**Folding cargo quadcopter drone**

**Who needs it and why**
- Farms and hill contractors carry seed, fertiliser, fencing and tools to ground that vehicles can't reach.
- A crew of two brings the aircraft in a van, unfolds it, flies many short trips and packs it away.

**Goals**
- Payload 50 kg, hung from one point. A load that spins must not wind up its line.
- 12 minutes of hover with full payload, on no more than 15 kW.
- Ready to fly without cargo: 64.5 kg.
- A crate of 400 x 400 mm, 300 mm high, can stand under the aircraft on the ground.

**Transport**
- Folded, with blades and batteries on: within 1200 x 1100 x 1050 mm.
- With arms open and blades folded, it passes a 2.0 m door.
- Folding needs no tools and leaves no loose parts.

**Batteries**
- It uses our stock pack, as many as it needs: 68.4 V, 30 Ah, 13.7 kg; 270 A lasting, 350 A for 3 s.
- Pack case 272 x 112 x 303 mm under a 278 x 120 mm lid. The plug faces down under a nose that juts out 52 mm ahead of the lid, and the pack has its own latch and presence pins.
- Changed by hand, without tools. An open battery socket must never be live.

**Safety**
- A failed motor must not end in free fall.
- The motors can be stopped even if the flight controller hangs.

**Environment**
- Outdoors, on rough ground, in dust and showers.

**Volume and cost**
- 100 a year for five years.
- Parts and assembly under 15,000 euros without batteries, with tooling written off over the five years.
- Processes and suppliers are open.

**Design reasoning**

**What it weighs and what it draws**

The brief gives 64.5 + 50 = 114.5 kg at take-off, or 1123 N. The ideal hover power falls with rotor diameter. Four 1.42 m rotors sweep 6.3 m², which needs 9.6 kW ideally and about 15 kW from the batteries at 64% overall. With 1.2 m rotors it would be nearly 18 kW. So I take bought 56 inch folding blades.

One pack holds 2.05 kWh, which is flat after 8 minutes at 15 kW. Two hold 4.1 kWh, and 12 minutes take 3.0 kWh.

The weights do not come out as asked. Two packs are 27.4 kg, four motors 8.9 kg, and all the pieces add up to about 73 kg, with about 3 kg of leads on top. I therefore size everything for 126 kg. Power rises with mass to the power 1.5, to about 17.3 kW.

**Getting 1.4 m rotors into a van**

The rotors stand 1140 mm from the centre, 1612 mm from their neighbours, which leaves about 190 mm between tips. The pods then span 1776 mm, under the 2.0 m door.

The arms part at a joint 440 mm from the centre, and 750 mm of arm lies beyond it. Folding straight down fails, because the joints are only 568 mm above the floor. Folding flat along the flanks fails too: the front and rear joints are 622 mm apart fore and aft, so the two tubes on a side would meet. I roll each hinge axis by 24 degrees. The front arms then swing aft and up, the rear ones forward and down, through 137 degrees. They pass each other about 205 mm apart in height, and all four corners use the same hinge pieces. Each tube snaps into a rubber-lined cradle on the frame.

**A joint that must be stiff in flight**

At 2600 rpm against about 2150 in loaded hover, thrust grows by 1.46, from 309 to 450 N a rotor. Over 700 mm that is 315 N m at the joint. A hinge pin with a side latch would carry this through its own play. Instead, a 60 mm flange butts on the threaded root, and a union sleeve with a 64 x 5 square thread draws them together. Faces and sleeve take the moment; the 8 mm pin only guides the fold. The sleeve opens in four and a half turns and stays on the arm, and a leaf spring in 24 ratchet teeth keeps it from unscrewing. Root, knuckle and sleeve are 7075, turned or milled.

The arm is a 50 x 46 mm carbon tube. At the end of its socket it sees 450 N x 642 mm / 3480 mm³ = 83 MPa. It is stock tube, cut and drilled, which suits the cost aim.

The leads run through the hinge, and folding draws out about 125 mm. They are coiled in the tube, with an elastic cord to pull them back and printed nylon liners at the joint.

**Frame and batteries**

A moulded carbon body would be lighter, but the cost aim at 100 a year decides for a bolted ladder: two 6061 side beams, 800 x 70 x 16 mm, and five 12 mm cross members, all milled from flat bar. Cross members stand in 1 mm grooves, which locate them and hold them square. An open ladder is soft in twist, so a 1.5 mm top plate and a 4 mm tray close the middle bay to a box. I estimate a first mode near 20 Hz, still to be tested.

Packs standing on the frame would sit about 265 mm higher. I hang them through it, one ahead of the middle and one behind, so each lifts straight out. Their undersides are 337 mm above the ground, which clears the crate, and the feet leave 530 mm between the skids. The avionics in the nose balance part of the rear pack's longer lever. The cargo hangs from a bought M10 swivel shackle under the tray, with a radio release hook bolted between its cheeks.

**Rotor drive**

A reduction would allow a smaller motor but adds a gearbox to each pod. I choose direct drive with a bought 42-pole stator and magnet ring, on my own turned base. At 17.3 kW each motor takes 4.3 kW; less about 13% loss, at 225 rad/s, that is 16.7 N m. The rating is 17 N m, so there is no real margin in long hover until second motors cut each one's share to about 2.6 kW. Full speed needs about 24 N m, against a 35 N m peak. Of the two 6003 bearings, the lower one takes the 450 N of thrust against a shoulder of the base.

A 0.31 kg blade with its centre of mass near 0.28 m pulls 0.31 x 0.28 x 272² = 6.4 kN at full speed, with about 60 N m of moment, which is what I estimate the pull leaves of a lift moment near 100 N m. A pivot screw would have to carry that moment, so the 22 mm posts are milled in one piece with the hub bar. On a 20 mm bush the edge pressure would be 6400/(22 x 20) + 6 x 60,000/(22 x 20²) = 55 MPa, against 60 allowed. But in fast flight an alternating moment, which I estimate at over 20 N m, comes on top, and 80 N m would take it to 69 MPa. The bushes are therefore 25 mm long, in blade lugs 26 mm thick, which brings 80 N m down to 6400/(22 x 25) + 6 x 80,000/(22 x 25²) = 47 MPa.

**Current, and what happens when something fails**

Each controller is limited to 155 A for 3 s and 135 A after that. Four of them ask 310 A of each pack, against 350, and then 270 A, its whole lasting rating. The avionics and any uneven sharing come on top, so the 135 A must be lowered once the sharing is measured. If one pack cuts out, the controllers are held to 65 A each. That gives 260 A against 253 A in hover at 68.4 V, under 3% of reserve on an estimated power: whether it can still steer and land has to be worked out. On a pack that has run low, the voltage is less and the aircraft sinks; with the second motors that the check below asks for, it sinks on a full one too. The pilot can therefore drop the load by radio. The hook under the swivel has its own battery and receiver, so that no lead has to cross the swivel, and weighs under 0.3 kg. Without the load, the aircraft needs about 11 kW even with the second motors, and 260 A give 14 kW even at 54 V, or 3 V a cell. The crew opens the hook once before the first load, to see that its battery is up.

A pack switches on only while its presence pins are bridged. I bridge each socket's pins through a switch that the other bay's pack presses. Lift one pack and the other goes dead, so no pack feeds the open socket.

A quadcopter can't fly on three rotors, so it carries a parachute rated 135 kg in a spun canister over the middle. Its trigger has its own power and drives a terminator that cuts all four motor signals before the canopy fires, without the flight controller. The terminator also has its own receiver.

**Tools or no tools**

Five years make 500 aircraft, or 2,000 of each pod shell half and of the pack guides, so those are moulded, as are hood and tail cover in ASA. Their walls lean for the mould. The nose tray has wells, rear ports and shelves that would need many slides, so it is printed in PA12, like the cradles, lead liners and lead clamps. Pieces of sheet aluminium are cut by laser, and bent where they need it.

**Building and mending it**

The ladder comes first, with its root blocks, hinge roots and tray; the second beam's block screws need a driver that fits in the 318 mm between the beams. Then come the landing gear, the arms with their leads, and the pods. The leads are screwed to the distribution board before the top plate closes the box. Parachute, pack bays, nose and tail follow. Motors and interlock are tested before the blades go on. With the shells and the plugs' keepers off, a motor comes away after four screws from below, and its leads unplug from the controller.

**Check against the brief**

- Payload 50 kg: to be tested. Thrust at 2600 rpm is 1.46 times the loaded weight, but motor heating in hover decides.
- 64.5 kg ready to fly: missed, about 76 kg, or 94 kg with the second motors.
- 15 kW in hover: missed, about 17.3 kW, or 21.1 kW for the 144 kg with second motors. Both need 11.5 kg out, and the second motors' 18 kg besides, but the whole ladder with tray and top plate weighs only about 6 kg: would the buyer take the heavier aircraft, its power and flights of just under 10 minutes?
- 12 minutes: missed with the second motors, as 21.1 kW takes 4.2 kWh of the 4.1. Without them it takes about 84% of the charge, still to be tested; the same share lasts 9.8 minutes with them.
- Spinning load: missed. The swivel's plain collar rubs with about 0.15 x 490 N x 8.8 mm = 0.6 N m, and the line winds up until it gives that. A swivel with a ball bearing must replace it.
- Crate: met, with 337 mm of height under the packs and 530 mm between the feet. Pushed in from the front, it passes under a brace at 319 mm and between legs that are 414 mm apart at the height of its top.
- Folded size: about 1065 x 980 x 950 mm with blades on, which is within the limit, but open again until the second motors have their place.
- Door: met, 1776 mm.
- Folding without tools or loose parts: met as drawn, but open again until the sleeves can be preloaded without tools. The hinge has hardly any friction, so someone must hold the arm while it is locked or folded. A damper at each hinge must slow an arm that slips; its force and its room beside the sleeve have to be worked out.
- Packs changed by hand: met, by latch and handle.
- No live open socket: met for the packs on the ground, but the capacitors of controllers and board keep a socket live until they run down. A circuit that discharges them in time must be added and tested. A pack giving over 10 A stays on, so that a faulty switch can't stop the motors in flight.
- Failed motor: missed near the ground, to be tested higher up. The canopy covers 126 kg with 7% to spare, but near the ground it has no time to open. Each arm needs a second motor and rotor, which add about 18 kg: 4 x (2.2 motor kit + 0.6 blades + 0.3 controller + 1.4 base, bell, shaft and hub). That needs a canopy for 144 kg, and current limits, arm joints, folding and the lower rotors' gap to the legs must be worked out again.
- Independent stop: met by the terminator for the four motors drawn; it must cut the second ones too, which takes more channels.
- Dust and showers: to be tested. The motors are open, with varnished windings.
- Rough ground: not shown. The feet stand 580 x 596 mm apart; the slope that this allows and the legs' strength in a hard landing have to be worked out.
- Cost: not costed; the sum with second motors and tooling is due before release. Stock tube, flat bar, bought blades and motor kits, and moulds only for covers, guides and feet serve it.

Other weak spots: the sleeves are only hand tight, and the arm feeds have no fuses of their own. Keeping the 60 mm faces shut under 315 N m takes at least 4 x 315/0.06 = 21 kN, far more than a hand gives, and the ratchet lets a sleeve back off by up to 5/24 = 0.2 mm. A way to preload it without tools must be found, and its fatigue worked out. Each motor, the second ones too, needs a feed of its own with a fuse at the board, so that a short stops only one of a pair. The fuse must carry 135 A lasting and 155 A for 3 s, and blow before the packs cut out; its type and room have to be worked out.

The second motors with all that they bring, the hinge dampers, the sleeves' preload, the new swivel, the discharge circuit and the feeds' fuses are not in the model below yet. All of them hold up its release, as does the buyer's answer on weight, power and flight time.

design.py (build123d, millimetres) builds the pieces and their assembly, and ends with product, the parts list, where each made piece names the folder of its shop programs. Its other words: bodies: what moves as one, the first standing still; joins: how the copies of a body hold; joints: a tree, each at 0 in the pose drawn; stops: copies that meet at the end of a range; followers: pushed along until they touch; cables: drawn only; order: each copy with the way it comes from, and how far; show: about six seconds of the product at work; bends: pressed aside as the other moves; limbs: a latch, tab or flap that bends as part of its piece; carries: the load of its use; yearly: how many are made in a year; spec: the ratings, loads, sizes and flows of such a product; drives: what moves each axis; tools: tool points with their payload; balances: it walks, flies, swims or balances; tolerances: datums, sizes and fits that matter, by piece. Part 1 of 5:

FILE: design.py
"""Folding cargo quadcopter, 50 kg payload. The nose points to -y; right (+x) and left are as seen from ahead."""
import math
from functools import cache

from build123d import *


# ---- Layout
ARM_Z = 568  # height of the arms' axes
MOTOR_R = 1140  # centre to rotor axis
CORNERS = [(1, -1), (-1, -1), (1, 1), (-1, 1)]
CORNER_NAMES = ["front right", "front left", "rear right", "rear left"]
PITCH = {2: 0.4, 3: 0.5, 4: 0.7, 5: 0.8, 6: 1, 8: 1.25, 10: 1.5}
CLEAR = {3: 3.4, 4: 4.5, 5: 5.5, 6: 6.6, 8: 9, 10: 11}
CBORE = {5: (9.5, 5), 6: (11, 6.5), 8: (15, 3)}  # diameter, depth
ROOT_PIN, TUBE_PIN, SKID_PIN = (6, 3.6, 24), (5, 3, 8), (5, 3, 32)  # ISO 8752 spring pins: outside, bore, length
WASHER, EYE_WASHER = (12, 6.4, 1.6), (20, 10.5, 2)  # ISO 7089 M6 and M10
LEAD_IN, DRAFT, CORE_DRAFT = 0.5, 0.045, 0.012  # drafts as slopes: on walls and shut-offs, on posts and guides

# ---- Frame
BEAM_OUT, BEAM_T, BEAM_H, BEAM_L = 175, 16, 70, 800
BEAM_IN, BEAM_MID = BEAM_OUT - BEAM_T, BEAM_OUT - BEAM_T / 2
FRAME_LOW, FRAME_TOP = ARM_Z - BEAM_H / 2, ARM_Z + BEAM_H / 2
BEAM_WEB, BEAM_FLANGE, POCKET_R = 3, 7, 7
BEAM_POCKETS = [(-346, -316), (-239, -215), (-136, -117), (-99, -68), (-50, 50), (68, 99), (117, 136), (235, 346)]
BEAM_SLOT = (168, 54, 34)  # cable way: centre, length, height
PACK_Y, BAY_HALF = (-178, 296), 70
CROSS_Y = [PACK_Y[0] - BAY_HALF, PACK_Y[0] + BAY_HALF, -PACK_Y[0] - BAY_HALF, PACK_Y[1] - BAY_HALF, PACK_Y[1] + BAY_HALF]
CROSS_T, CROSS_SCREW_Z = 12, 25
HOUSING_W, HOUSING_DEPTH = 12.2, 1  # grooves in the beams locate the cross members and hold them square
CROSS_HALF, BOX_HALF = BEAM_IN + HOUSING_DEPTH, CROSS_Y[2] + CROSS_T / 2
CROSS_WINDOWS, CROSS_WINDOW = (-86, 0, 86), (76, 46)
CROSS_SLOT_X, CROSS_SLOT, SLOT_BUSH_WALL = 148.5, (20, 38, 8), 1  # the leads' way lies behind the pack guides' walls; width, height, corner radius
POST_X, GUIDE_X = 43, 118  # tapped holes in a cross member's edges
TOP_T, TRAY_T, SKIN_Y = 1.5, 4, (-84, 0, 84)  # top plate and cargo tray close the middle bay to a box, which carries the frame's twist
TRAY_LOW, TRAY_BOLT, CHUTE_PORT = FRAME_LOW - TRAY_T, 10, (-128, -20, 10)

# ---- Distribution board and its case
BOARD_SIZE, BOARD_POSTS, BOARD_LIFT = (144, 160, 2), [(x, y) for x in (-64, 64) for y in (-73, 73)], 20
BOARD_Z, BOARD_R, BOARD_HOLE, PACK_VOLTS, PACK_PEAK_AMPS = FRAME_LOW + BOARD_LIFT, 4, 4.3, 68.4, 310
BOARD_TOP, BOARD_PILLAR_L, TAIL_PILLAR_L = BOARD_Z + BOARD_SIZE[2], 40, 30  # the lid clears the 35 mm capacitors' vents by 5
CASE_SIZE, CASE_R, CASE_WALL, CASE_FLOOR, CASE_LID_Z = (152, 168), 8, 2, 1.5, BOARD_TOP + BOARD_PILLAR_L
GASKET_T, GASKET_W, GASKET_SQUEEZE, DRAIN = 3, 5, 1, (0, 60, 3)
STUD_X, STUD_ROWS, STUD_H, STUD_PITCH, STUD_HOLE = 40, [-55 + 22 * row for row in range(6)], 11, 2.54, 1.475  # along each side: a pack's pair, then two arms' pairs, plus first
TERMINALS = {"Pack": (8, 16, 6), "Arm": (6, 13, 5)}  # thread, width, press-fit pins a side
LUGS = {"Pack": (16, 2.4, 39, 10.6, 8.2, 15), "Arm": (12, 2, 30, 7.5, 5.5, 11)}  # palm's width and thickness, length, barrel's outside, bore and length
LUG_SCREWS = {"Pack": (8, 12, 14.8, 2), "Arm": (6, 10, 11.8, 1.6)}  # thread, length; its captive spring washer's outside and thickness
LEAD_D = {"Pack": 11, "Arm": 8, "Phase": 6, "Avionics": 5, "Signal": 3}
GROMMET_HOLE, GROMMET_LIP = {"Pack": 17, "Arm": 14, "Avionics": 10}, 2  # a lug passes the hole before its grommet is seated
AUX_PLUG, AUX_Z = (14, 0), 582

# ---- Root block and folding hinge (hinge axes: z along the arm from the joint face, x to the pivot, y along the pin)
BLOCK_R, BLOCK_W, BLOCK_BORE, BLOCK_DEPTH, BLOCK_HOLLOW, CABLE_BORE = 350, 64, 50, 52, 44, 36
COLLAR_L, COLLAR_R = 56, 26  # the block's rounded end
BLOCK_BASE = BEAM_OUT * math.sqrt(2) - BLOCK_R  # where the arm's axis meets the beam
BLOCK_SCREWS, BLOCK_SCREW_Z = (-14, 8, 30), 27  # along the beam from there
BLOCK_PIN_Y = 19  # two pins take the thrust's twist across the block's base
SPIGOT_SCREWS, SPIGOT_L, SPIGOT_D = (12, 36), 50, 49.96
JOINT_R, HINGE_ROLL, FOLD = 440, 24, 137
PIVOT_X, PIVOT_Z, EYE_R, PIN_D, PIN_L = 39, -37, 9, 8, 50
ROOT_D, ROOT_BORE, ROOT_BORE_L = 58, 48, 44
LOCK_D, LOCK_CORE, LOCK_PITCH, LOCK_GROOVE, LOCK_L, LOCK_TRAVEL = 64, 60.2, 5, 2.7, 18, 22.5  # square thread 64 x 5
YOKE_SEAT, YOKE_Z, YOKE_W, YOKE_SHELF, YOKE_SCREW = 24, (-68, -28), 49.8, 30, (8, -61)
YOKE_SLOT, YOKE_SLOT_END, YOKE_SLOT_R = 20.2, -53, 4.5
TONGUE_W, TONGUE_X, TONGUE_SLOT, HINGE_FILLET = 18, (19, 28.5), 18.6, 6.5
FLANGE_D, FLANGE_L, NECK_D, KNUCKLE_L, TUBE_SEAT, CROSS_PIN_Z = 60, 12, 56, 58, 6, 47
MOUTH_X, MOUTH_D, LINER_WALL, LINER_PLAY = -2, 40, 2, 0.15  # the knuckle's mouth
THROAT_X, THROAT_R, THROAT_Z, TRUMPET_R = -8, 11, (-6, 29), 22  # a liner on each side of the joint holds the leads away from the tongue
HORN_TOP, HORN_SWING, HORN_EDGE, LINER_PIN_Z = 13, 57, 3, -37  # within this radius of the pivot, the horn leaves the leads 11 mm to the closing knuckle
SLEEVE_D, SLEEVE_Z, SLEEVE_TAPER_Z, SLEEVE_END_D = 69, (-20, 62), 34, 59
RING_CORD, RING_GROOVE_D, RING_GROOVE_Z = 2, 59.4, (17, 19.7)  # an O-ring drags on the neck, so that the sleeve stays where it is turned
RATCHET_D, RATCHET_L, RATCHET_TEETH, RATCHET_FLOOR, RATCHET_RAMP, RATCHET_RELIEF = 73, 6, 24, 35.3, 9.5, 1.1  # the ramp ends so many degrees from the floor's middle
FLUTES, FLUTE_R, FLUTE_FLOOR, FLUTE_Z = 12, 5, 33, 14
CATCH_T, CATCH_W, CATCH_PAWL, CATCH_BEND, CATCH_SEAT, CATCH_SCREW_Z = 0.8, 12, 5, 4, 27, (-72, -62)
TUBE_D, TUBE_BORE, TUBE_PAST = 50, 46, 50  # carbon tube; it ends TUBE_PAST beyond the rotor's axis
CRADLE_Y, CRADLE_T, CRADLE_SCREW_Z = 59, 20, 20

# ---- Pod and motor (pod axes: x outward along the arm, z up from the arm's axis)
CLAMP_X, CLAMP_T, CLAMP_W, CLAMP_SCREW_Y, CLAMP_SLIT = (-106, 36), 20, 82, 35, 1.5
CLAMP_WAIST, CLAMP_EAR, CLAMP_PAD = 27, 7, 33
CLAMP_GUSSET, CLAMP_SLIT_Z = 36, 8  # a gusset reaches so far under each ear, and the screw's head is sunk in it
PLATE_Z, PLATE_T, PLATE_R, PLATE_W, PLATE_END = 31, 8, 58, 104, -118
PLATE_TOP = PLATE_Z + PLATE_T
PLATE_WINDOW = [(-93, 42, 4.5), (-75, 42, 4.5), (-66, 30, 10), (-28, 30, 10)]  # its half
MOTOR_SCREWS = [(x, y) for x in (-16, 16) for y in (-45, 45)]
ESC_X, ESC_W, ESC_TOP, ESC_SCREW_Y = (-126, -76), 112, 72, 46.5
PLUG_FACE, PLUG_SIDE, PLUG_POST, PLUG_L, PLUG_PIN_L = -78, 34.5, (13, 13, 48), 22, 9  # the controller's sockets hang on either side of the tube
PHASE_Z, PHASE_PLUG, PHASE_WAY = (-3, 6, 15), (8, 5), (0, 41, 0)  # plug: body, pin
SUPPLY_Z, SUPPLY_PLUG, SUPPLY_POLE = 7, (26, 12), 6
PLUG_BACK, PAIR = PLUG_FACE + PLUG_L, LEAD_D["Arm"] / 2 + 0.25  # where the leads leave the plugs; half the pitch of an arm's pair
STOP_X, STOP_Y, STOP_LOW, STOP_FOOT, STOP_SCREWS = (PLUG_BACK + 0.3, PLUG_BACK + 10), (27, 43), -10, 5, [(-62, 46), (-37, 46)]  # the keepers behind the plugs
GRIP_D, GRIP_SCREW, GRIP_PILOT, GRIP_Z = 7.3, (2.9, 16), 2.2, (-7, 20)  # the clamp squeezes the supply leads by a tenth
SHELL_ROWS = [(-15, 70.5, 54), (6, 78, 59), (30, 82, 62), (53, 75, 61)]  # height, nose radius, half width at the tail
SHELL_WALL, SHELL_TAIL, SHELL_SCREW_X, KEEL_X, KEEL_Z = 2.5, -130, -45, (-28, 70), -36
BASE_D, BASE_T, PILOT_D, PILOT_L, STATOR_BORE, STATOR_SHOULDER = 112, 7, 42, 3, 54, 60
STACK_Z, STACK_L, STATOR_D, TEETH, POLES, AIR_GAP = 57, 28, 126.6, 36, 42, 0.7
STACK_TOP = STACK_Z + STACK_L
BEARING, BEARING_SEAT = (17, 35, 10), 34.98  # 6003, its outer ring pressed in (N7)
BEARING_Z = (44, STACK_TOP - BEARING[2])
BELL_D, BELL_BORE, BELL_Z, BELL_SEAM, BELL_TOP = 142, 135, 55, 98, 107
BELL_SCREWS, BELL_SCREW_Z, SPIGOT_Z, WEB_Z, WEB_TOP, RIM_BORE = 8, 90, 86, 94, 99, 124
SHAFT_FLANGE, SHAFT_PILOT, HUB_PCD, RETAINER = (46, 7), (16, 10), 32, (22, 6)
HUB_TOP, HUB_END_R, HUB_MID_R, BLADE_PIVOT, HUB_PLATE_R, HUB_PLATE_T = 117, 17, 23, 44, 20, 6
LUG_R, LUG_T, WASHER_D, WASHER_T = 23, 26, 38, 1
BLADE_BUSH, PIVOT_PLAY, PIVOT_FILLET, PIVOT_M, PIVOT_THREAD = (22, 25, 25), 0.08, 1, 8, 16  # ISO 3547 bush: bore, outside, length; its post on the hub bar
DISC, DISC_FITTED = (34.6, 22.4, 0.5, 1.2), 0.8  # outside, bore, thickness, free height; 110 N give a pivot 0.7 N m of friction
BLADE_Z = HUB_TOP + WASHER_T + LUG_T / 2
DISC_Z = BLADE_Z + LUG_T / 2 + WASHER_T
HUB_PLATE_Z = DISC_Z + DISC_FITTED
BLADE_ROWS = [  # span from the pivot, chord, pitch angle, thickness, sweep, droop
    (8, 36, 0, 17, 0, 0), (30, 45, 6, 17, 0, 0), (60, 66, 17, 15, -5, -2), (110, 86, 20, 11.5, -11, -4), (190, 88, 18, 8.5, -14, -3),
    (280, 84, 15, 7, -15, -1), (370, 76, 12, 5.8, -16, 0), (460, 66, 10, 4.7, -19, -2), (540, 56, 9, 3.8, -25, -6),
    (600, 44, 8, 3, -34, -11), (640, 30, 7, 2.4, -43, -17), (663, 14, 7, 1.8, -52, -21)]
BLADE_FOLD, BLADE_LAG, BLADE_LEAD = 90, 126, 144  # folded along the arm; swung back until its root is close to the hub bar; swung ahead until it meets the other blade
STRAP_X, STRAP_W, STRAP_WOUND = -143, 20, 4  # it ties the folded blades to the tube, 540 round, and is wound on the tube in flight

# ---- Landing gear
SKID_X, SKID_Z, SKID_CORNER, LEG_TOP_Y, LEG_SCREW_Y = 290, 25, 528, 366, 10
LEG_D, LEG_WALL, LEG_BEND, LEG_END, SKID_D, SKID_WALL, SKID_END, SKID_PIN_Y = 32, 1.4, 75, 280, 29, 1.5, 335, 305
LEG_SPLAY = math.degrees(math.atan2(SKID_X - BEAM_MID, FRAME_LOW - SKID_Z))
LEG_RISE = math.hypot(SKID_X - BEAM_MID, FRAME_LOW - SKID_Z)
LEG_RAKE = math.degrees(math.atan2(SKID_CORNER - LEG_TOP_Y, LEG_RISE))
LEG_LENGTH = math.hypot(SKID_CORNER - LEG_TOP_Y, LEG_RISE)
SOCKET_D, SOCKET_END_D, SOCKET_L, SOCKET_FLOOR, SOCKET_BOLT = 43, 38, 58, 22, 44
FOOT_Y, FOOT_L = 298, 60
BRACE_Z, BRACE_D, BRACE_WALL, BRACE_GAP, BRACE_BOLT, CLAMP_REACH = 328, 18, 1.5, 23, 42, 54

# ---- Packs, canister, covers, antennas
PACK_CASE, PACK_LID, PACK_Z, PACK_RIB = (272, 112, 298), (278, 120, 26), 640, 28
PLUG_Y, PLUG_SIZE, SOCKET_SIZE, SOCKET_POLE_X, SOCKET_EAR = -84, (90, 16, 14), (104, 26, 28.5), 7, (60, 10, 3)  # ear: x, hole, thickness
HOLDER_T, HOLDER_R, KEEPER_Y, KEEPER_W, KEEPER_WINDOW, KEEPER_TOP = 4, 5, -100, 56, 32, 15
FLOAT_LIP, FLOAT_SLEEVE = 4, (6, 4.2, 12, 1)  # the socket floats on rubber; sleeve: outside, bore, flange and its thickness
SWITCH, SWITCH_X, SWITCH_TOP, SWITCH_PITCH, SWITCH_EAR = (20, 6.4, 10), -37, -2.5, 9.5, (-48, -18, -4)  # a seated pack's nose presses it; ear: end, bottom, top
PLUNGER_D, PLUNGER_X, PLUNGER_TRAVEL = 3, -31.5, (-1.5, 2)  # on from where the seated pack holds it, and back until it is free
PACK_NOSE, LATCH_W, LATCH_PIVOT, HOOK_Z, HOOK_DEPTH, LATCH_SWING = -112, 50, (-102, 26), 8, 3.5, 14
BRIDGE_W, BRIDGE_T, BRIDGE_R, BRIDGE_TOP = 144, 4, 5, 684
BRIDGE_KNEE, BRIDGE_SLOPE, BRIDGE_END = 56.5, 65, 116.5  # the splayed legs brace it fore and aft against the canopy's opening shock
CAN_R, CAN_T, CAN_H, CAN_CHAMFER, CAN_FLARE, CAN_SCREW, LID_R = 102.5, 1.2, 204, 14, 1.5, (62, 40), 106.5
NOSE_FLOOR, NOSE_RIM, NOSE_STEP, NOSE_REAR, COVER_WALL = 553, 566, (-437, 620), -297, 2.5
NOSE_PLAN = [(135, -541, 50), (180, -440, 100), (180, NOSE_REAR)]  # its half: x, y, corner radius
NOSE_SCREW_Y, HOOD_POSTS = (-391, -308), [(x * s, y, z) for x, y, z in ((118, -516, 610), (141, -350, 619)) for s in (-1, 1)]
LAP, LAP_GAP, LAP_WALL, NOSE_SHELF = 9, 2.8, 2, FRAME_TOP + 8  # the hood laps over an upstand of the tray; the shelf clears the legs' screws
SEAL_T, SEAL_Z, RADAR_PLAY, RADAR_SQUEEZE, RADAR_SEAL_Y = 4, (1.5, 7.5), 2.4, 1.6, (-540, -532)  # sponge in the lap, so high above the rim, and round the radar
NOSE_PORT, NOSE_PORT_SIZE, WAY_PITCH = (132, 596), (40, 22), 8  # x and z
DECK_Z, DECK_T, DECK_Y, DECK_W = 566, 3, (-492, -312), 260
DECK_POSTS = [(x, y) for x in (-118, 118) for y in (-470, -324)]
RADAR = (90, 36, 640)  # width, depth, top
CAMERA_Y, CAMERA_Z, CAMERA_R, GIMBAL_TOP, GIMBAL_SCREW_X = -430, 470, 24, 526, 24
MODULES = {"Power module": (72, -368, 50, 66, 20), "CAN hub": (-76, -362, 62, 50, 16), "Radio": (-72, -452, 72, 56, 26),
           "Satellite receiver": (66, -456, 56, 40, 14), "Flight terminator": (0, -342, 56, 28, 16)}  # x, y, width, depth, height
AUTOPILOT, PAD_T = (0, -414, 52, 76, 18), 3
TAIL_Y, TAIL_T, TAIL_POSTS, COMPASS = (386, 480), 3, [(-150, 402), (150, 402), (0, 460)], (0, 425, 44, 34, 14)
ANTENNA_X, ANTENNA_Y, ANTENNA_SCREW_Y, ANTENNA_R, ANTENNA_H = 190, -264, -287, 11, 56

CENTRED_UP, CENTRED_DOWN = (Align.CENTER, Align.CENTER, Align.MIN), (Align.CENTER, Align.CENTER, Align.MAX)
UP, DOWN, EAST, NORTH = Vector(0, 0, 1), Vector(0, 0, -1), Vector(1, 0, 0), Vector(0, 1, 0)


def sin(degrees):
    return math.sin(math.radians(degrees))


def cos(degrees):
    return math.cos(math.radians(degrees))


def at(point, way=UP, x=None):
    """A place whose z axis points along way."""
    return Plane(origin=point, z_dir=way, x_dir=x).location


def lifted(places, by):
    return [place * Pos(0, 0, by) for place in places]


def upward(spots, z):
    return [Pos(x, y, z) for x, y, *_ in spots]


def downward(spots, z):
    return [at((x, y, z), DOWN) for x, y, *_ in spots]


def holes(places, d, depth):
    """Holes that go into the piece against each place's z axis."""
    with Locations(*places):
        Cylinder(d / 2, depth, align=CENTRED_DOWN, mode=Mode.SUBTRACT)


def tapped(places, m, depth):
    """Blind threads, drilled three pitches deeper."""
    holes(places, m, depth)
    holes(places, m - PITCH[m], depth + 3 * PITCH[m])


def counterbored(places, m, depth):
    holes(places, CLEAR[m], depth)
    holes(places, *CBORE[m])


def lead_in(places, d):
    """Chamfers the mouths of holes."""
    with Locations(*places):
        Cone(d / 2 - LEAD_IN, d / 2 + LEAD_IN, 2 * LEAD_IN, align=CENTRED_DOWN, mode=Mode.SUBTRACT)


def block(x, y, z, mode=Mode.ADD):
    """A box between two values on each axis."""
    with Locations((sum(x) / 2, sum(y) / 2, sum(z) / 2)):
        Box(abs(x[1] - x[0]), abs(y[1] - y[0]), abs(z[1] - z[0]), mode=mode)


def outline(points, plane=Plane.XY):
    """A face through corners (u, v), or (u, v, radius) where they are rounded."""
    clockwise = sum(a[0] * b[1] - a[1] * b[0] for a, b in zip(points, [*points[1:], points[0]])) < 0
    with BuildSketch(plane) as sketch:
        with BuildLine():
            Polyline(*[p[:2] for p in (points[::-1] if clockwise else points)], close=True)
        make_face()
        for p in points:
            if len(p) == 3:
                fillet(sketch.vertices().sort_by_distance((p[0], p[1], 0))[0], p[2])
    return sketch.sketch


def turned(points, mode=Mode.ADD):
    """Revolves corners (radius, z) about z."""
    revolve(outline(points, Plane.XZ), Axis.Z, mode=mode)


def trim(origin, outward):
    """Takes away all that lies beyond a plane."""
    split(bisect_by=Plane(origin, z_dir=outward), keep=Keep.BOTTOM)


def both_sides(points):
    """The closed outline whose right half is points."""
    return [*points, *[(-p[0], *p[1:]) for p in reversed(points)]]


def ring_of(radius, count, z, start=0):
    return [(radius * cos(start + 360 * k / count), radius * sin(start + 360 * k / count), z) for k in range(count)]


# ---- Frame
# Side beam: x along the aircraft, y up, z from its inner face outward.
BEAM_CROSS_HOLES = [(y, z) for y in CROSS_Y for z in (-CROSS_SCREW_Z, CROSS_SCREW_Z)]
BEAM_ROOT_HOLES = [(s * (BEAM_OUT + y), z) for s in (-1, 1) for y in BLOCK_SCREWS for z in (-BLOCK_SCREW_Z, BLOCK_SCREW_Z)]
BEAM_PIN_HOLES = [(s * (BEAM_OUT + BLOCK_PIN_Y), z) for s in (-1, 1) for z in (-BLOCK_SCREW_Z, BLOCK_SCREW_Z)]
BEAM_EDGE_TAPS = [at((y, s * BEAM_H / 2, BEAM_T / 2), s * NORTH) for y in SKIN_Y for s in (-1, 1)]
BEAM_TAPS = {m: [(y, z) for y in row for z in (-CRADLE_SCREW_Z, CRADLE_SCREW_Z)] for m, row in ((6, (-CRADLE_Y, CRADLE_Y)), (4, [ANTENNA_SCREW_Y]))}
BEAM_LEG_HOLES = [s * (LEG_TOP_Y + y) for s in (-1, 1) for y in (-LEG_SCREW_Y, LEG_SCREW_Y)]
COAX_HOLE = 10


@cache
def make_side_beam():
    with BuildPart() as beam:
        Box(BEAM_L, BEAM_H, BEAM_T, align=CENTRED_UP)
        with BuildSketch():
            for start, end in BEAM_POCKETS:
                with Locations(((start + end) / 2, 0)):
                    RectangleRounded(end - start, BEAM_H - 2 * BEAM_FLANGE, POCKET_R)
        extrude(amount=BEAM_T - BEAM_WEB, mode=Mode.SUBTRACT)
        with BuildSketch():
            with Locations((-BEAM_SLOT[0], 0), (BEAM_SLOT[0], 0)):
                SlotOverall(*BEAM_SLOT[1:])
        extrude(amount=BEAM_T, mode=Mode.SUBTRACT)
        with Locations(*[(y, 0, 0) for y in CROSS_Y]):
            Box(HOUSING_W, BEAM_H, HOUSING_DEPTH, align=CENTRED_UP, mode=Mode.SUBTRACT)
        counterbored([(x, y, BEAM_T) for x, y in BEAM_CROSS_HOLES], 6, BEAM_T)
        counterbored([at((x, y, 0), DOWN) for x, y in BEAM_ROOT_HOLES], 6, BEAM_T)
        for m, spots in BEAM_TAPS.items():
            holes([(x, y, BEAM_T) for x, y in spots], m, BEAM_T)
        holes([(ANTENNA_Y, 0, BEAM_T)], COAX_HOLE, BEAM_T)
        holes([(x, y, BEAM_T) for x, y in BEAM_PIN_HOLES], ROOT_PIN[0], BEAM_T)
        holes([(y, 0, BEAM_T) for y in NOSE_SCREW_Y], CLEAR[4], BEAM_T)
        holes(BEAM_EDGE_TAPS, 5, BEAM_FLANGE)
        holes([at((x, BEAM_H / 2, BEAM_T / 2), NORTH) for x in BEAM_LEG_HOLES], CLEAR[6], BEAM_H)
    return beam.part


CROSS_END_TAPS = [at((s * CROSS_HALF, y, 0), s * EAST) for s in (-1, 1) for y in (-CROSS_SCREW_Z, CROSS_SCREW_Z)]
CROSS_POST_TAPS = [at((s * POST_X, side * BEAM_H / 2, 0), side * NORTH) for s in (-1, 1) for side in (-1, 1)]
CROSS_GUIDE_TAPS = [at((s * GUIDE_X, BEAM_H / 2, 0), NORTH) for s in (-1, 1)]
END_THREAD, POST_THREAD, GUIDE_THREAD = 18, 12, 8


@cache
def make_cross_member():
    with BuildPart() as member:
        with BuildSketch():
            Rectangle(2 * CROSS_HALF, BEAM_H)
            with Locations(*[(x, 0) for x in CROSS_WINDOWS]):
                RectangleRounded(*CROSS_WINDOW, 2 * POCKET_R, mode=Mode.SUBTRACT)
            with Locations((-CROSS_SLOT_X, 0), (CROSS_SLOT_X, 0)):
                RectangleRounded(*CROSS_SLOT, mode=Mode.SUBTRACT)
        extrude(amount=CROSS_T / 2, both=True)
        tapped(CROSS_END_TAPS, 6, END_THREAD)
        tapped(CROSS_POST_TAPS, 6, POST_THREAD)
        tapped(CROSS_GUIDE_TAPS, 5, GUIDE_THREAD)
    return member.part


@cache
def make_slot_bush():
    """It keeps the leads off the edges of a cross member's slot."""
    (width, height, radius), wall, play = CROSS_SLOT, SLOT_BUSH_WALL, 0.05
    with BuildPart() as bush:
        for grow, start, end in ((0, -CROSS_T / 2 - wall, CROSS_T / 2), (2, CROSS_T / 2, CROSS_T / 2 + wall)):
            with BuildSketch(Plane.XY.offset(start)):
                RectangleRounded(width - 2 * play, height + 2 * (grow - play), radius - play)
            extrude(amount=end - start)
        with BuildSketch():
            RectangleRounded(width - 2 * (wall + play), height - 2 * (wall + play), radius - wall - play)
        extrude(amount=CROSS_T, both=True, mode=Mode.SUBTRACT)
        fillet([edge for face in bush.faces().filter_by(Plane.XY) for wire in face.inner_wires() for edge in wire.edges()], wall / 2)
    return bush.part


SKIN_BEAM_HOLES, SKIN_POST_HOLES = [(s * BEAM_MID, y) for s in (-1, 1) for y in SKIN_Y], [(s * POST_X, y) for s in (-1, 1) for y in CROSS_Y[1:3]]


@cache
def make_cargo_tray():
    with BuildPart() as tray:
        with BuildSketch():
            RectangleRounded(2 * BEAM_OUT, 2 * BOX_HALF, 8)
            with GridLocations(2 * GUIDE_X, 64, 2, 3):
                Circle(25, mode=Mode.SUBTRACT)
        extrude(amount=-TRAY_T)
        for spots, d in ((SKIN_BEAM_HOLES, CLEAR[5]), (SKIN_POST_HOLES, CLEAR[6]), (BOARD_POSTS, CLEAR[4]), ([(0, 0)], CLEAR[TRAY_BOLT]), ([DRAIN[:2]], 2 * DRAIN[2])):
            holes(spots, d, TRAY_T)
    return tray.part


@cache
def make_top_plate():
    """Its corners are cut away for the feet of the pack guides."""
    quarter = [(100, BOX_HALF, 4), (100, BOX_HALF - 16, 4), (BEAM_OUT, BOX_HALF - 16, 4)]
    with BuildPart() as plate:
        extrude(outline(both_sides([*quarter, *[(x, -y, r) for x, y, r in quarter[::-1]]])), TOP_T, dir=UP)
        for spots, d in ((SKIN_BEAM_HOLES, CLEAR[5]), (SKIN_POST_HOLES, CLEAR[6]), ([CHUTE_PORT], CHUTE_PORT[2])):
            holes(upward(spots, TOP_T), d, TOP_T)
    return plate.part


# ---- Distribution board; a terminal's x axis points the way that its lead leaves
STUDS = {kind: [Rot(0, 0, turn) * Pos(STUD_X, y, 0) for turn in (0, 180) for y in rows] for kind, rows in (("Pack", STUD_ROWS[:2]), ("Arm", STUD_ROWS[2:]))}
LEAD_Z = {kind: BOARD_TOP + STUD_H + lug[3] / 2 for kind, lug in LUGS.items()}
CASE_PORTS = {**{kind: [stud * at((CASE_SIZE[0] / 2 - STUD_X, 0, LEAD_Z[kind]), EAST) for stud in studs] for kind, studs in STUDS.items()},
              "Avionics": [at((CASE_SIZE[0] / 2, AUX_PLUG[1], AUX_Z), EAST)]}
STUD_THREAD, STUD_PIN_D, STUD_PIN_L, EYE_SHANK = 9.5, STUD_HOLE + 0.05, 3.5, 20


@cache
def make_distribution_board():
    with BuildPart() as board:
        with BuildSketch():
            RectangleRounded(*BOARD_SIZE[:2], BOARD_R)
            with Locations(*BOARD_POSTS):
                Circle(BOARD_HOLE / 2, mode=Mode.SUBTRACT)
            for kind, (_, _, pins) in TERMINALS.items():
                with Locations(*STUDS[kind]):
                    with GridLocations(STUD_PITCH, STUD_PITCH, pins, pins):
                        Circle(STUD_HOLE / 2, mode=Mode.SUBTRACT)
        extrude(amount=BOARD_SIZE[2])
    return board.part


@cache
def make_terminal(kind):
    m, width, pins = TERMINALS[kind]
    with BuildPart() as terminal:
        Box(width, width, STUD_H, align=CENTRED_UP)
        holes([(0, 0, STUD_H)], m, STUD_THREAD)
        with GridLocations(STUD_PITCH, STUD_PITCH, pins, pins):
            Cylinder(STUD_PIN_D / 2, STUD_PIN_L, align=CENTRED_DOWN)  # square pins, whose corners cut into the plating
    return terminal.part


@cache
def make_lug(kind):
    palm, thick, length, tube, bore, barrel = LUGS[kind]
    neck = length - palm / 2 - barrel
    with BuildPart() as lug:
        with BuildSketch():
            Circle(palm / 2)
            Rectangle(palm / 2 + 0.2, palm, align=(Align.MIN, Align.CENTER))
            Circle(TERMINALS[kind][0] / 2 + 0.2, mode=Mode.SUBTRACT)
        extrude(amount=thick)
        for x, width, height, radius in ((palm / 2, palm, thick, 0.2 * thick), (neck, tube, tube, tube / 2 - 0.02)):
            with BuildSketch(Plane.YZ.offset(x)):
                with Locations((0, height / 2)):
                    RectangleRounded(width, height, radius)
        loft()
        with Locations(at((neck, 0, tube / 2), EAST)):
            Cylinder(tube / 2, barrel, align=CENTRED_UP)
            Cylinder(bore / 2, barrel, align=CENTRED_UP, mode=Mode.SUBTRACT)
    return lug.part


def case_plan(grow, z=0):
    with BuildSketch(Plane.XY.offset(z)) as plan:
        RectangleRounded(CASE_SIZE[0] + 2 * grow, CASE_SIZE[1] + 2 * grow, CASE_R + grow)
    return plan.sketch


@cache
def make_board_case():
    """A closed dome in its floor holds the cargo eye's nut, so that the eye is tightened from below."""
    height, dome = CASE_LID_Z - GASKET_T + GASKET_SQUEEZE - FRAME_LOW, EYE_SHANK - TRAY_T + 0.5
    with BuildPart() as case:
        extrude(case_plan(0), height)
        extrude(case_plan(-CASE_WALL, CASE_FLOOR), height, mode=Mode.SUBTRACT)
        Cylinder(EYE_WASHER[0] / 2 + CASE_WALL + 0.3, dome + CASE_FLOOR, align=CENTRED_UP)
        holes(downward([(0, 0)], 0), EYE_WASHER[0] + 0.6, EYE_WASHER[2] + 0.5)
        with BuildSketch():
            RegularPolygon(LOCK_NUT[TRAY_BOLT][0] / 2 + 0.3, 6, major_radius=False)
        extrude(amount=dome, mode=Mode.SUBTRACT)
        holes(upward(BOARD_POSTS, CASE_FLOOR), 9, CASE_FLOOR)
        holes(upward([DRAIN], CASE_FLOOR), DRAIN[2], CASE_FLOOR)
        for kind, ports in CASE_PORTS.items():
            holes([Pos(0, 0, -FRAME_LOW) * port for port in ports], GROMMET_HOLE[kind], CASE_WALL)
    return case.part


SKIRT_PLAY, SKIRT_L = 1, 6


@cache
def make_board_lid():
    with BuildPart() as lid:
        extrude(case_plan(SKIRT_PLAY + CASE_WALL, -SKIRT_L), SKIRT_L + CASE_WALL)
        extrude(case_plan(SKIRT_PLAY), -SKIRT_L, mode=Mode.SUBTRACT)
        holes(upward(BOARD_POSTS, CASE_WALL), CLEAR[4], CASE_WALL)
    return lid.part


@cache
def make_lid_gasket():
    with BuildPart() as gasket:
        extrude(case_plan(SKIRT_PLAY - 0.2), GASKET_T)
        extrude(case_plan(SKIRT_PLAY - 0.2 - GASKET_W), GASKET_T, mode=Mode.SUBTRACT)
    return gasket.part


# Root block: x along the arm from its outer face; its base lies at 45 degrees.
BASE_WAY = Vector(-1, 1, 0).normalized()
BLOCK_TAPS, BLOCK_PINS = ([at((BLOCK_BASE + y * cos(45), y * sin(45), z), BASE_WAY) for y in row for z in (-BLOCK_SCREW_Z, BLOCK_SCREW_Z)] for row in (BLOCK_SCREWS, [BLOCK_PIN_Y]))
BLOCK_THREAD, PIN_HOLE_DEPTH = 17, ROOT_PIN[2] / 2 + 2
BLOCK_RADIALS = [at((-x, 0, s * BEAM_H / 2), s * UP) for x in SPIGOT_SCREWS for s in (-1, 1)]


@cache
def make_root_block():
    half = BLOCK_W / 2
    with BuildPart() as root:
        extrude(outline([(BLOCK_BASE - half, -half), (-COLLAR_L, -half), (-COLLAR_L, half), (BLOCK_BASE + half, half)]), BEAM_H / 2, both=True)
        with BuildSketch(Plane.YZ):
            RectangleRounded(BLOCK_W, BEAM_H, COLLAR_R)
        extrude(amount=-COLLAR_L)
        holes([at((0, 0, 0), EAST)], BLOCK_BORE, BLOCK_DEPTH)
        lead_in([at((0, 0, 0), EAST)], BLOCK_BORE)
        holes([at((0, 0, 0), EAST)], BLOCK_HOLLOW, half - BLOCK_BASE)
        tapped(BLOCK_TAPS, 6, BLOCK_THREAD)
        holes(BLOCK_PINS, ROOT_PIN[0], PIN_HOLE_DEPTH)
        holes(BLOCK_RADIALS, CLEAR[6], BEAM_H / 2)
    return root.part


# ---- Hinge
def thread_groove(inner, outer, z, turns):
    """Cuts a right-hand square groove whose lower flank starts at z on the +x side."""
    section = outline([(inner, z), (outer, z), (outer, z + LOCK_GROOVE), (inner, z + LOCK_GROOVE)], Plane.XZ).face()
    turn = Solid.sweep(section, Edge.make_helix(LOCK_PITCH, LOCK_PITCH, inner, center=(0, 0, z)), is_frenet=True)
    for k in range(turns):
        add(Pos(0, 0, k * LOCK_PITCH) * turn, mode=Mode.SUBTRACT)


ROOT_GROOVE_Z = -27
SLEEVE_GROOVE_Z = ROOT_GROOVE_Z - LOCK_GROOVE + 0.02  # the flanks bear where the sleeve pulls
ROOT_Z = BLOCK_R - JOINT_R
SPIGOT_TAPS = [at((SPIGOT_D / 2 * cos(a), SPIGOT_D / 2 * sin(a), ROOT_Z - z), (cos(a), sin(a), 0))
               for z in SPIGOT_SCREWS for a in (90 - HINGE_ROLL, 90 + HINGE_ROLL, 270 - HINGE_ROLL, 270 + HINGE_ROLL)]  # for either hand
YOKE_TAPS = [at((YOKE_SEAT, s * YOKE_SCREW[0], YOKE_SCREW[1]), EAST) for s in (-1, 1)]
CATCH_TAPS, CATCH_FLAT = [at((-CATCH_SEAT, 0, z), -EAST) for z in CATCH_SCREW_Z], (-80, -44)
ROOT_PROFILE = [(SPIGOT_D / 2 - 1, ROOT_Z - SPIGOT_L), (SPIGOT_D / 2, ROOT_Z - SPIGOT_L + 1), (SPIGOT_D / 2, ROOT_Z), (ROOT_D / 2, ROOT_Z), (ROOT_D / 2, -LOCK_L - 3),
                (LOCK_D / 2, -LOCK_L), (LOCK_D / 2, -2), (LOCK_D / 2 - 2, 0)]
ROOT_MOUTH = [(ROOT_BORE / 2 + 1, 0), (ROOT_BORE / 2, -1), (ROOT_BORE / 2, -ROOT_BORE_L), (CABLE_BORE / 2, -ROOT_BORE_L - 6)]  # chamfered for the leads
LINER_PIN = at((0.5 - ROOT_D / 2, 0, LINER_PIN_Z), -EAST)


@cache
def make_hinge_root():
    with BuildPart() as root:
        turned([*ROOT_PROFILE, *ROOT_MOUTH, (CABLE_BORE / 2, ROOT_Z - SPIGOT_L)])
        thread_groove(LOCK_CORE / 2, LOCK_D / 2 + 1, ROOT_GROOVE_Z, 6)
        block((YOKE_SEAT, LOCK_D), (-ROOT_D, ROOT_D), (YOKE_Z[0] - 0.1, YOKE_Z[1] + 0.1), Mode.SUBTRACT)  # the yoke is keyed between these shoulders
        with BuildSketch(Plane.YZ):
            with Locations((0, -ROOT_BORE_L / 2 + 12)):
                SlotOverall(ROOT_BORE_L + 24, TONGUE_SLOT, rotation=90)
        extrude(amount=LOCK_D, mode=Mode.SUBTRACT)
        holes(SPIGOT_TAPS, 6, 10)
        holes(YOKE_TAPS, 5, 14)
        block((-LOCK_D, -CATCH_SEAT), (-ROOT_D, ROOT_D), CATCH_FLAT, Mode.SUBTRACT)
        holes(CATCH_TAPS, 4, 10)
        holes(lifted([LINER_PIN], 0.5), TUBE_PIN[0], TUBE_PIN[2])
    return root.part


@cache
def make_hinge_yoke():
    with BuildPart() as yoke:
        with BuildSketch(Plane.XZ):
            add(outline([(YOKE_SEAT, YOKE_Z[0]), (YOKE_SHELF, YOKE_Z[0]), (YOKE_SHELF, PIVOT_Z - 15, HINGE_FILLET), (PIVOT_X + EYE_R * cos(60), PIVOT_Z - EYE_R * sin(60)),
                         (PIVOT_X, YOKE_Z[1]), (YOKE_SEAT, YOKE_Z[1])]))
            with Locations((PIVOT_X, PIVOT_Z)):
                Circle(EYE_R)
                Circle(PIN_D / 2 + 0.01, mode=Mode.SUBTRACT)
        extrude(amount=YOKE_W / 2, both=True)
        lead_in([at((PIVOT_X, s * YOKE_W / 2, PIVOT_Z), s * NORTH) for s in (-1, 1)], PIN_D)
        with BuildSketch(Plane.YZ):
            with Locations((0, YOKE_SLOT_END)):
                RectangleRounded(YOKE_SLOT, -YOKE_SLOT_END, YOKE_SLOT_R, align=(Align.CENTER, Align.MIN))
        extrude(amount=PIVOT_X + EYE_R, mode=Mode.SUBTRACT)
        holes([Pos(YOKE_SHELF - YOKE_SEAT, 0, 0) * p for p in YOKE_TAPS], CLEAR[5], YOKE_SHELF - YOKE_SEAT)
    return yoke.part


TONGUE = [(TONGUE_X[0], 0), (TONGUE_X[0], -20, 8), (PIVOT_X - EYE_R * cos(30), PIVOT_Z - EYE_R * sin(30)), (PIVOT_X + EYE_R * cos(75), PIVOT_Z + EYE_R * sin(75)),
          (TONGUE_X[1], -24, HINGE_FILLET), (TONGUE_X[1], 0)]
BUSH = (8, 10, 7.5, 15)  # bore, outside, length, flange
TUBE_PINS = [at((s * (NECK_D / 2 - 0.5), 0, CROSS_PIN_Z), s * EAST) for s in (-1, 1)]  # two short ones, which leave the bore free


@cache
def make_hinge_knuckle():
    with BuildPart() as knuckle:
        turned([(0, 0), (FLANGE_D / 2, 0), (FLANGE_D / 2, FLANGE_L), (NECK_D / 2, FLANGE_L), (NECK_D / 2, KNUCKLE_L - LEAD_IN),
                (NECK_D / 2 - LEAD_IN, KNUCKLE_L), (TUBE_D / 2 + 0.05, KNUCKLE_L), (TUBE_D / 2 + 0.05, TUBE_SEAT), (0, TUBE_SEAT)])
        holes([(MOUTH_X, 0, TUBE_SEAT)], MOUTH_D, TUBE_SEAT)
        block((TONGUE_X[1], FLANGE_D), (-FLANGE_D, FLANGE_D), (0, FLANGE_L), Mode.SUBTRACT)
        with BuildSketch(Plane.XZ):
            add(outline(TONGUE))
            with Locations((PIVOT_X, PIVOT_Z)):
                Circle(EYE_R)
                Circle(BUSH[1] / 2, mode=Mode.SUBTRACT)
        extrude(amount=TONGUE_W / 2, both=True)
        holes([at((NECK_D / 2, 0, CROSS_PIN_Z), EAST)], 5, NECK_D)
        lead_in([(0, 0, KNUCKLE_L)], TUBE_D)
    return knuckle.part


RATCHET_Z, RATCHET_STEP = SLEEVE_Z[0] + RATCHET_L, -CATCH_PAWL / 2 - 0.1
RATCHET_CREST, RATCHET_RELIEF_AT = (RATCHET_D / 2 * cos(RATCHET_RAMP), RATCHET_D / 2 * sin(RATCHET_RAMP)), (RATCHET_FLOOR + 0.4, RATCHET_STEP + RATCHET_RELIEF)
SLEEVE_OUTSIDE = [(RATCHET_D / 2 - LEAD_IN, SLEEVE_Z[0]), (RATCHET_D / 2, SLEEVE_Z[0] + LEAD_IN), (RATCHET_D / 2, RATCHET_Z), (SLEEVE_D / 2, RATCHET_Z),
                  (SLEEVE_D / 2, SLEEVE_TAPER_Z), (SLEEVE_END_D / 2, SLEEVE_Z[1])]
SLEEVE_BORE, SLEEVE_RELIEF, SLEEVE_CORE, SLEEVE_MAJOR = NECK_D + 0.2, (0, 9), LOCK_CORE + 0.3, LOCK_D + 0.3


@cache
def make_lock_sleeve():
    """Flutes give the hand its grip; the catch drops into the ratchet in the last third of a turn."""
    gap = outline([(RATCHET_FLOOR, RATCHET_STEP), (RATCHET_FLOOR, -RATCHET_STEP), RATCHET_CREST, (RATCHET_D / 2 + 1, RATCHET_CREST[1]), (RATCHET_D / 2 + 1, RATCHET_STEP)])
    with BuildPart() as sleeve:
        turned([*SLEEVE_OUTSIDE, (SLEEVE_BORE / 2, SLEEVE_Z[1]), (SLEEVE_BORE / 2, FLANGE_L), (SLEEVE_CORE / 2, FLANGE_L), (SLEEVE_CORE / 2, SLEEVE_RELIEF[1]),
                (SLEEVE_MAJOR / 2 + 0.1, SLEEVE_RELIEF[1]), (SLEEVE_MAJOR / 2 + 0.1, SLEEVE_RELIEF[0]), (SLEEVE_CORE / 2, SLEEVE_RELIEF[0]), (SLEEVE_CORE / 2, SLEEVE_Z[0] + 1),
                (SLEEVE_CORE / 2 + 1, SLEEVE_Z[0])])
        turned([(r, z) for r, run in ((NECK_D / 2, RING_GROOVE_Z), (RING_GROOVE_D / 2, RING_GROOVE_Z[::-1])) for z in run], Mode.SUBTRACT)
        with BuildSketch(Plane.XY.offset(SLEEVE_Z[0])):
            with PolarLocations(0, RATCHET_TEETH):
                add(gap)
                with Locations(RATCHET_RELIEF_AT):
                    Circle(RATCHET_RELIEF)  # room for the cutter at the step's foot
        extrude(amount=RATCHET_L, mode=Mode.SUBTRACT)
        with Locations((0, 0, FLUTE_Z)):
            with PolarLocations(FLUTE_FLOOR + FLUTE_R, FLUTES):
                Cylinder(FLUTE_R, SLEEVE_Z[1], align=CENTRED_UP, mode=Mode.SUBTRACT)
        thread_groove(SLEEVE_CORE / 2 - 1, SLEEVE_MAJOR / 2, SLEEVE_GROOVE_Z, 6)
    return sleeve.part


def bent_strip(start, heading, runs, turns, radius, thickness, plane):
    """A strip's side: its middle line starts on a heading and has a bend, to the left if positive, after each straight run."""
    with BuildSketch(plane) as side:
        with BuildLine():
            here = Vector(start)
            for run, turn in zip(runs, [*turns, 0]):
                here = Line(here, here + Vector(cos(heading), sin(heading)) * run) @ 1
                if turn:
                    here = JernArc(here, (cos(heading), sin(heading)), radius + thickness / 2, turn) @ 1
                    heading += turn
        trace(line_width=thickness)
    return side.sketch


def bend_reach(turn, radius, thickness):
    """From a bend's start to where the middle lines on either side of it meet."""
    return (radius + thickness / 2) * math.tan(math.radians(abs(turn) / 2))


CATCH_START, CATCH_KNEE, CATCH_TURNS, CATCH_NECK, CATCH_TAB = -78, -54, (16, -16, 45), (SLEEVE_Z[0] - 2, RATCHET_Z + 1.5), 7
CATCH_ROOT, CATCH_LIFT = -57, 3  # it bends beyond its screws, and by so many degrees to clear the ratchet
CATCH_RISE, CATCH_REACH = (RATCHET_FLOOR - CATCH_SEAT) / sin(CATCH_TURNS[0]), bend_reach(CATCH_TURNS[0], CATCH_BEND, CATCH_T)
CATCH_LEVEL = CATCH_KNEE + CATCH_RISE * cos(CATCH_TURNS[0]) + CATCH_REACH
CATCH_RUNS = (CATCH_KNEE - CATCH_START - CATCH_REACH, CATCH_RISE - 2 * CATCH_REACH, CATCH_NECK[1] + 2 - CATCH_LEVEL, CATCH_TAB)


@cache
def make_sleeve_catch():
    """A leaf spring, whose narrow neck lies in the ratchet. A finger lifts its tab to unscrew the sleeve."""
    with BuildPart() as catch:
        extrude(bent_strip((-CATCH_SEAT - CATCH_T / 2, CATCH_START), 90, CATCH_RUNS, CATCH_TURNS, CATCH_BEND, CATCH_T, Plane.XZ), CATCH_W / 2, both=True)
        for s in (-1, 1):
            block((-RATCHET_D, 0), (s * CATCH_PAWL / 2, s * CATCH_W), CATCH_NECK, Mode.SUBTRACT)
        holes(lifted(CATCH_TAPS, CATCH_T), CLEAR[4], CATCH_T)
    return catch.part


def passage(rows, wall=0):
    """A way for the leads through circles (z, x, radius), grown by a wall."""
    with BuildPart() as part:
        loft([Pos(x, 0, z) * Face(Wire.make_circle(radius + wall)) for z, x, radius in rows])
    return part.part


MOUTH_R = MOUTH_D / 2 - LINER_PLAY - LINER_WALL


@cache
def make_lead_liner():
    """The leads slide in it as the arm folds; it covers the knuckle's mouth and the ends of the tube's pins."""
    outer, collar, end = TUBE_BORE / 2 - LINER_PLAY, CROSS_PIN_Z - 5, CROSS_PIN_Z + 7
    mouth = [(0.3, MOUTH_X, MOUTH_R), (HORN_TOP + 1, MOUTH_X, MOUTH_R)]
    waist = [mouth[1], (THROAT_Z[1], THROAT_X, THROAT_R), (end, 0, CABLE_BORE / 2)]
    with BuildPart() as liner:
        add([passage(rows, LINER_WALL) for rows in (mouth, waist)])
        for z, length in ((TUBE_SEAT, LINER_WALL), (collar, end - collar)):
            with Locations((0, 0, z)):
                Cylinder(outer, length, align=CENTRED_UP)
        add([passage(rows) for rows in (mouth, waist)], mode=Mode.SUBTRACT)
        for face, radius in ((0, 1.2), (-1, 3)):
            fillet(liner.faces().sort_by(Axis.Z)[face].inner_wires()[0].edges(), radius)
        holes(TUBE_PINS, TUBE_PIN[0] + 0.3, TUBE_PIN[2] + 0.3)
    return liner.part

@cache
def make_root_liner():
    """It walls the leads off from the tongue's slot. Its horn reaches across the joint into the knuckle's liner, and carries them over the root's rim when the arm is folded."""
    outer, low, top = ROOT_BORE / 2 - LINER_PLAY, -ROOT_BORE_L, -0.3
    rows = [(low, MOUTH_X / 2, CABLE_BORE / 2 - 1), (THROAT_Z[0], THROAT_X, THROAT_R)]
    with BuildPart() as trumpet:
        with BuildSketch(Plane.XZ):
            with Locations((0, THROAT_Z[0])):
                Rectangle(THROAT_R + TRUMPET_R, TRUMPET_R, align=Align.MIN)
            with Locations((THROAT_R + TRUMPET_R, THROAT_Z[0])):
                Circle(TRUMPET_R, mode=Mode.SUBTRACT)
        revolve(axis=Axis.Z)
    with BuildPart() as horn:
        with Locations((MOUTH_X, 0, top)):
            Cylinder(MOUTH_R - 0.5, HORN_TOP - top, align=CENTRED_UP)
        fillet(horn.edges().sort_by(Axis.Z)[-1], HORN_EDGE)
        with Locations(at((PIVOT_X, 0, PIVOT_Z), NORTH)):
            Cylinder(HORN_SWING, ROOT_D, mode=Mode.INTERSECT)
    with BuildPart() as liner:
        add(passage(rows, LINER_WALL))
        for start, end in ((low, LINER_PIN_Z + 5), (THROAT_Z[0] - 1, top)):
            with Locations((0, 0, start)):
                Cylinder(outer, end - start, align=CENTRED_UP)
        trim((TONGUE_X[0] - 0.5, 0, 0), EAST)
        add(horn.part)
        add([passage(rows), Pos(THROAT_X, 0, 0) * trumpet.part], mode=Mode.SUBTRACT)
        fillet(liner.faces().sort_by(Axis.Z)[0].inner_wires()[0].edges(), 1)
        holes([LINER_PIN], TUBE_PIN[0] + 0.3, TUBE_PIN[2] + 0.3)
    return liner.part


@cache
def make_sleeve_ring():
    with BuildPart() as ring:
        Torus((NECK_D + RING_CORD) / 2, RING_CORD / 2)
    return ring.part


TUBE_PORT, TUBE_PORT_D, CORD_X = at((-26, 0, 0), -NORTH, EAST), 26, -123  # where the leads leave the tube, and where their return cord is knotted


def arm_tube(roll):
    """In pod axes. The cross pin's hole is rolled with the hinge."""
    start, way = JOINT_R - MOTOR_R, Vector(0, cos(roll), sin(roll))
    with BuildPart() as tube:
        with BuildSketch(Plane.YZ.offset(start + TUBE_SEAT)):
            Circle(TUBE_D / 2)
            Circle(TUBE_BORE / 2, mode=Mode.SUBTRACT)
        extrude(amount=TUBE_PAST - start - TUBE_SEAT)
        holes([at(Vector(start + CROSS_PIN_Z, 0, 0) + way * TUBE_D, way)], 5, 2 * TUBE_D)
        holes([TUBE_PORT * Pos(0, 0, TUBE_D / 2)], TUBE_PORT_D, TUBE_D / 2)
        holes([at((CORD_X, TUBE_D / 2, 0), NORTH)], 3.5, TUBE_D / 2)
        holes([at((CLAMP_X[0], 0, -TUBE_D / 2), DOWN)], 5.1, TUBE_D / 2)
    return tube.part


@cache
def make_arm_tube_right():
    return arm_tube(HINGE_ROLL)


@cache
def make_arm_tube_left():
    return arm_tube(-HINGE_ROLL)


@cache
def make_tube_grommet():  # as it lies on the tube's curve
    inner, outer, lip, flange = TUBE_BORE / 2, TUBE_D / 2, 1.5, TUBE_PORT_D + 2.4
    with BuildPart() as grommet:
        for d, start, end in ((flange, inner - lip, inner), (TUBE_PORT_D, inner, outer), (flange, outer, outer + lip)):
            with BuildPart():
                Cylinder(d / 2, TUBE_D, align=CENTRED_UP)
                Cylinder(end, TUBE_D, rotation=(0, 90, 0), mode=Mode.INTERSECT)
                Cylinder(start, TUBE_D, rotation=(0, 90, 0), mode=Mode.SUBTRACT)
        Hole(TUBE_PORT_D / 2 - 3)
    return grommet.part


# Cradle: x outward from the beam, y along its rise, z across its thickness.
CRADLE_FOOT, CRADLE_ALONG = 10, 296  # the fork takes the folded arm this far from its joint face
CRADLE_OUTLINE = [(0, -31), (CRADLE_FOOT, -31, 2), (CRADLE_FOOT, -12, 2), (36, -6, 20), (122, 81, 20), (166, 81, 2), (166, 120), (156, 120), (156, 161, 2), (122, 161, 24), (10, 30, 10), (0, 30)]
CRADLE_POCKETS = [[(24, 36), (32, 26), (110, 111), (106, 130)], [(34, 22), (42, 12), (114, 86), (111, 106)]]
LINER_R, LINER_W, LINER_WRAP = 29, 15, 232  # rubber of 70 Shore A
LIMITER = (8, 6.4, CRADLE_FOOT)  # the steel sleeve that takes a screw's preload: outside, bore, length


def fork_seat(k):
    """A folded arm's axes where its cradle takes it; the arm comes in along x."""
    return HINGES[k] * PIN * Rot(0, 0, FOLD) * PIN.inverse() * Pos(0, 0, CRADLE_ALONG)


def cradle(k):
    seat, lip = Plane(CRADLES[k].inverse() * fork_seat(k)), (LINER_R * cos(LINER_WRAP / 2), LINER_R * sin(LINER_WRAP / 2))
    with BuildPart() as part:
        extrude(outline(CRADLE_OUTLINE), CRADLE_T / 2, both=True)
        with BuildSketch(seat):
            Circle(LINER_R)
            add(outline([lip, (-50, 40), (-50, -40), (lip[0], -lip[1])]))
        extrude(amount=2 * CRADLE_T, both=True, mode=Mode.SUBTRACT)
        for s in (-1, 1):  # a web between two flanges, with a rib along it
            for pocket in CRADLE_POCKETS:
                extrude(outline([(*corner, 3) for corner in pocket], Plane.XY.offset(s * CRADLE_T / 2)), 7, dir=(0, 0, -s), mode=Mode.SUBTRACT)
        holes([at((CRADLE_FOOT, y, 0), EAST) for y in (-CRADLE_SCREW_Z, CRADLE_SCREW_Z)], LIMITER[0] + 0.3, CRADLE_FOOT)
        holes([at((80, CRADLE_SCREW_Z, 0), EAST)], WASHER[0] + 0.8, 80 - CRADLE_FOOT)
    return part.part


@cache
def make_cradle_right():
    return cradle(0)


@cache
def make_cradle_left():
    return cradle(1)


@cache
def make_cradle_liner():
    """Its lips close behind the folded arm."""
    with BuildPart() as liner:
        with BuildSketch() as section:
            Circle(LINER_R)
            Circle(TUBE_D / 2, mode=Mode.SUBTRACT)
            add(outline([(0, 0), *[(50 * cos(a), 50 * sin(a)) for a in (LINER_WRAP / 2, 180, -LINER_WRAP / 2)]]), mode=Mode.SUBTRACT)
            fillet([v for v in section.vertices() if v.X < 0 and math.hypot(v.X, v.Y) < LINER_R - 1], 2)
        extrude(amount=LINER_W)
    return liner.part


# ---- Pod
PLATE_CLAMP_TAPS = [(x, y) for x in CLAMP_X for y in (-CLAMP_SCREW_Y, CLAMP_SCREW_Y)]
PLATE_ESC_HOLES = [(CLAMP_X[0], y) for y in (-ESC_SCREW_Y, ESC_SCREW_Y)]
PLATE_KEEPER_TAPS = [(x, s * y) for s in (1, -1) for x, y in STOP_SCREWS]
PLATE_EDGE_TAPS = [at((SHELL_SCREW_X, s * PLATE_W / 2, PLATE_Z + PLATE_T / 2), s * NORTH) for s in (-1, 1)]


@cache
def make_pod_plate():
    with BuildPart() as plate:
        with BuildSketch(Plane.XY.offset(PLATE_Z)):
            add(outline([(PLATE_END, -PLATE_W / 2, 6), (20, -PLATE_W / 2, 10), (PLATE_R - 8, -38, 10), (PLATE_R - 8, 38, 10), (20, PLATE_W / 2, 10), (PLATE_END, PLATE_W / 2, 6)]))
            Circle(PILOT_D / 2, mode=Mode.SUBTRACT)
            add(outline([*PLATE_WINDOW, *[(x, -y, r) for x, y, r in PLATE_WINDOW[::-1]]]), mode=Mode.SUBTRACT)
        extrude(amount=PLATE_T)
        for spots, d in ((PLATE_CLAMP_TAPS, 5), (PLATE_KEEPER_TAPS, 4), (MOTOR_SCREWS, CLEAR[5]), (PLATE_ESC_HOLES, CLEAR[4]), ([PHASE_WAY[:2]], BASE_VENT_D)):
            holes([(x, y, PLATE_TOP) for x, y in spots], d, PLATE_T)
        tapped(PLATE_EDGE_TAPS, 4, 10)
        lead_in([(0, 0, PLATE_TOP)], PILOT_D)
    return plate.part


# Clamp: z along the tube, y up. The screw across the slit draws it shut.
@cache
def make_pod_clamp():
    with BuildPart() as clamp:
        with BuildSketch():
            add(outline(both_sides([(CLAMP_W / 2, PLATE_Z), (CLAMP_W / 2, -CLAMP_EAR), (CLAMP_GUSSET, -CLAMP_EAR, 3.5), (CLAMP_WAIST, -21, 8), (12, -CLAMP_PAD, 8)])))
            Circle(TUBE_D / 2, mode=Mode.SUBTRACT)
            with Locations((0, CLAMP_SLIT_Z)):
                Rectangle(CLAMP_W, CLAMP_SLIT, align=(Align.MIN, Align.MIN), mode=Mode.SUBTRACT)
        extrude(amount=CLAMP_T / 2, both=True)
        holes([at((x, PLATE_Z, 0), NORTH) for x in (-CLAMP_SCREW_Y, CLAMP_SCREW_Y)], CLEAR[5], PLATE_Z + CLAMP_EAR)
        holes([at((x, -CLAMP_PAD, 0), -NORTH) for x in (-CLAMP_SCREW_Y, CLAMP_SCREW_Y)], CBORE[5][0], CLAMP_PAD - CLAMP_EAR)
        holes([at((0, -CLAMP_PAD, 0), -NORTH)], 5, CLAMP_PAD)
        lead_in([at((0, 0, s * CLAMP_T / 2), s * UP) for s in (-1, 1)], TUBE_D)
    return clamp.part


def shell_section(z, radius, tail):
    with BuildSketch(Plane.XY.offset(z)) as section:
        with BuildLine():
            nose = CenterArc((0, 0), radius, -98, 196)
            Polyline(nose @ 1, (SHELL_TAIL - 10, tail), (SHELL_TAIL - 10, -tail), nose @ 0)
        make_face()
    return section.sketch


def keel_section(z, half, wall):
    with BuildSketch(Plane.XY.offset(z)) as section:
        with BuildLine():
            nose = CenterArc((KEEL_X[1] - half, 0), half - wall, -90, 180)
            Polyline(nose @ 1, (KEEL_X[0] - 10, half - wall), (KEEL_X[0] - 10, wall - half), nose @ 0)
        make_face()
    return section.sketch
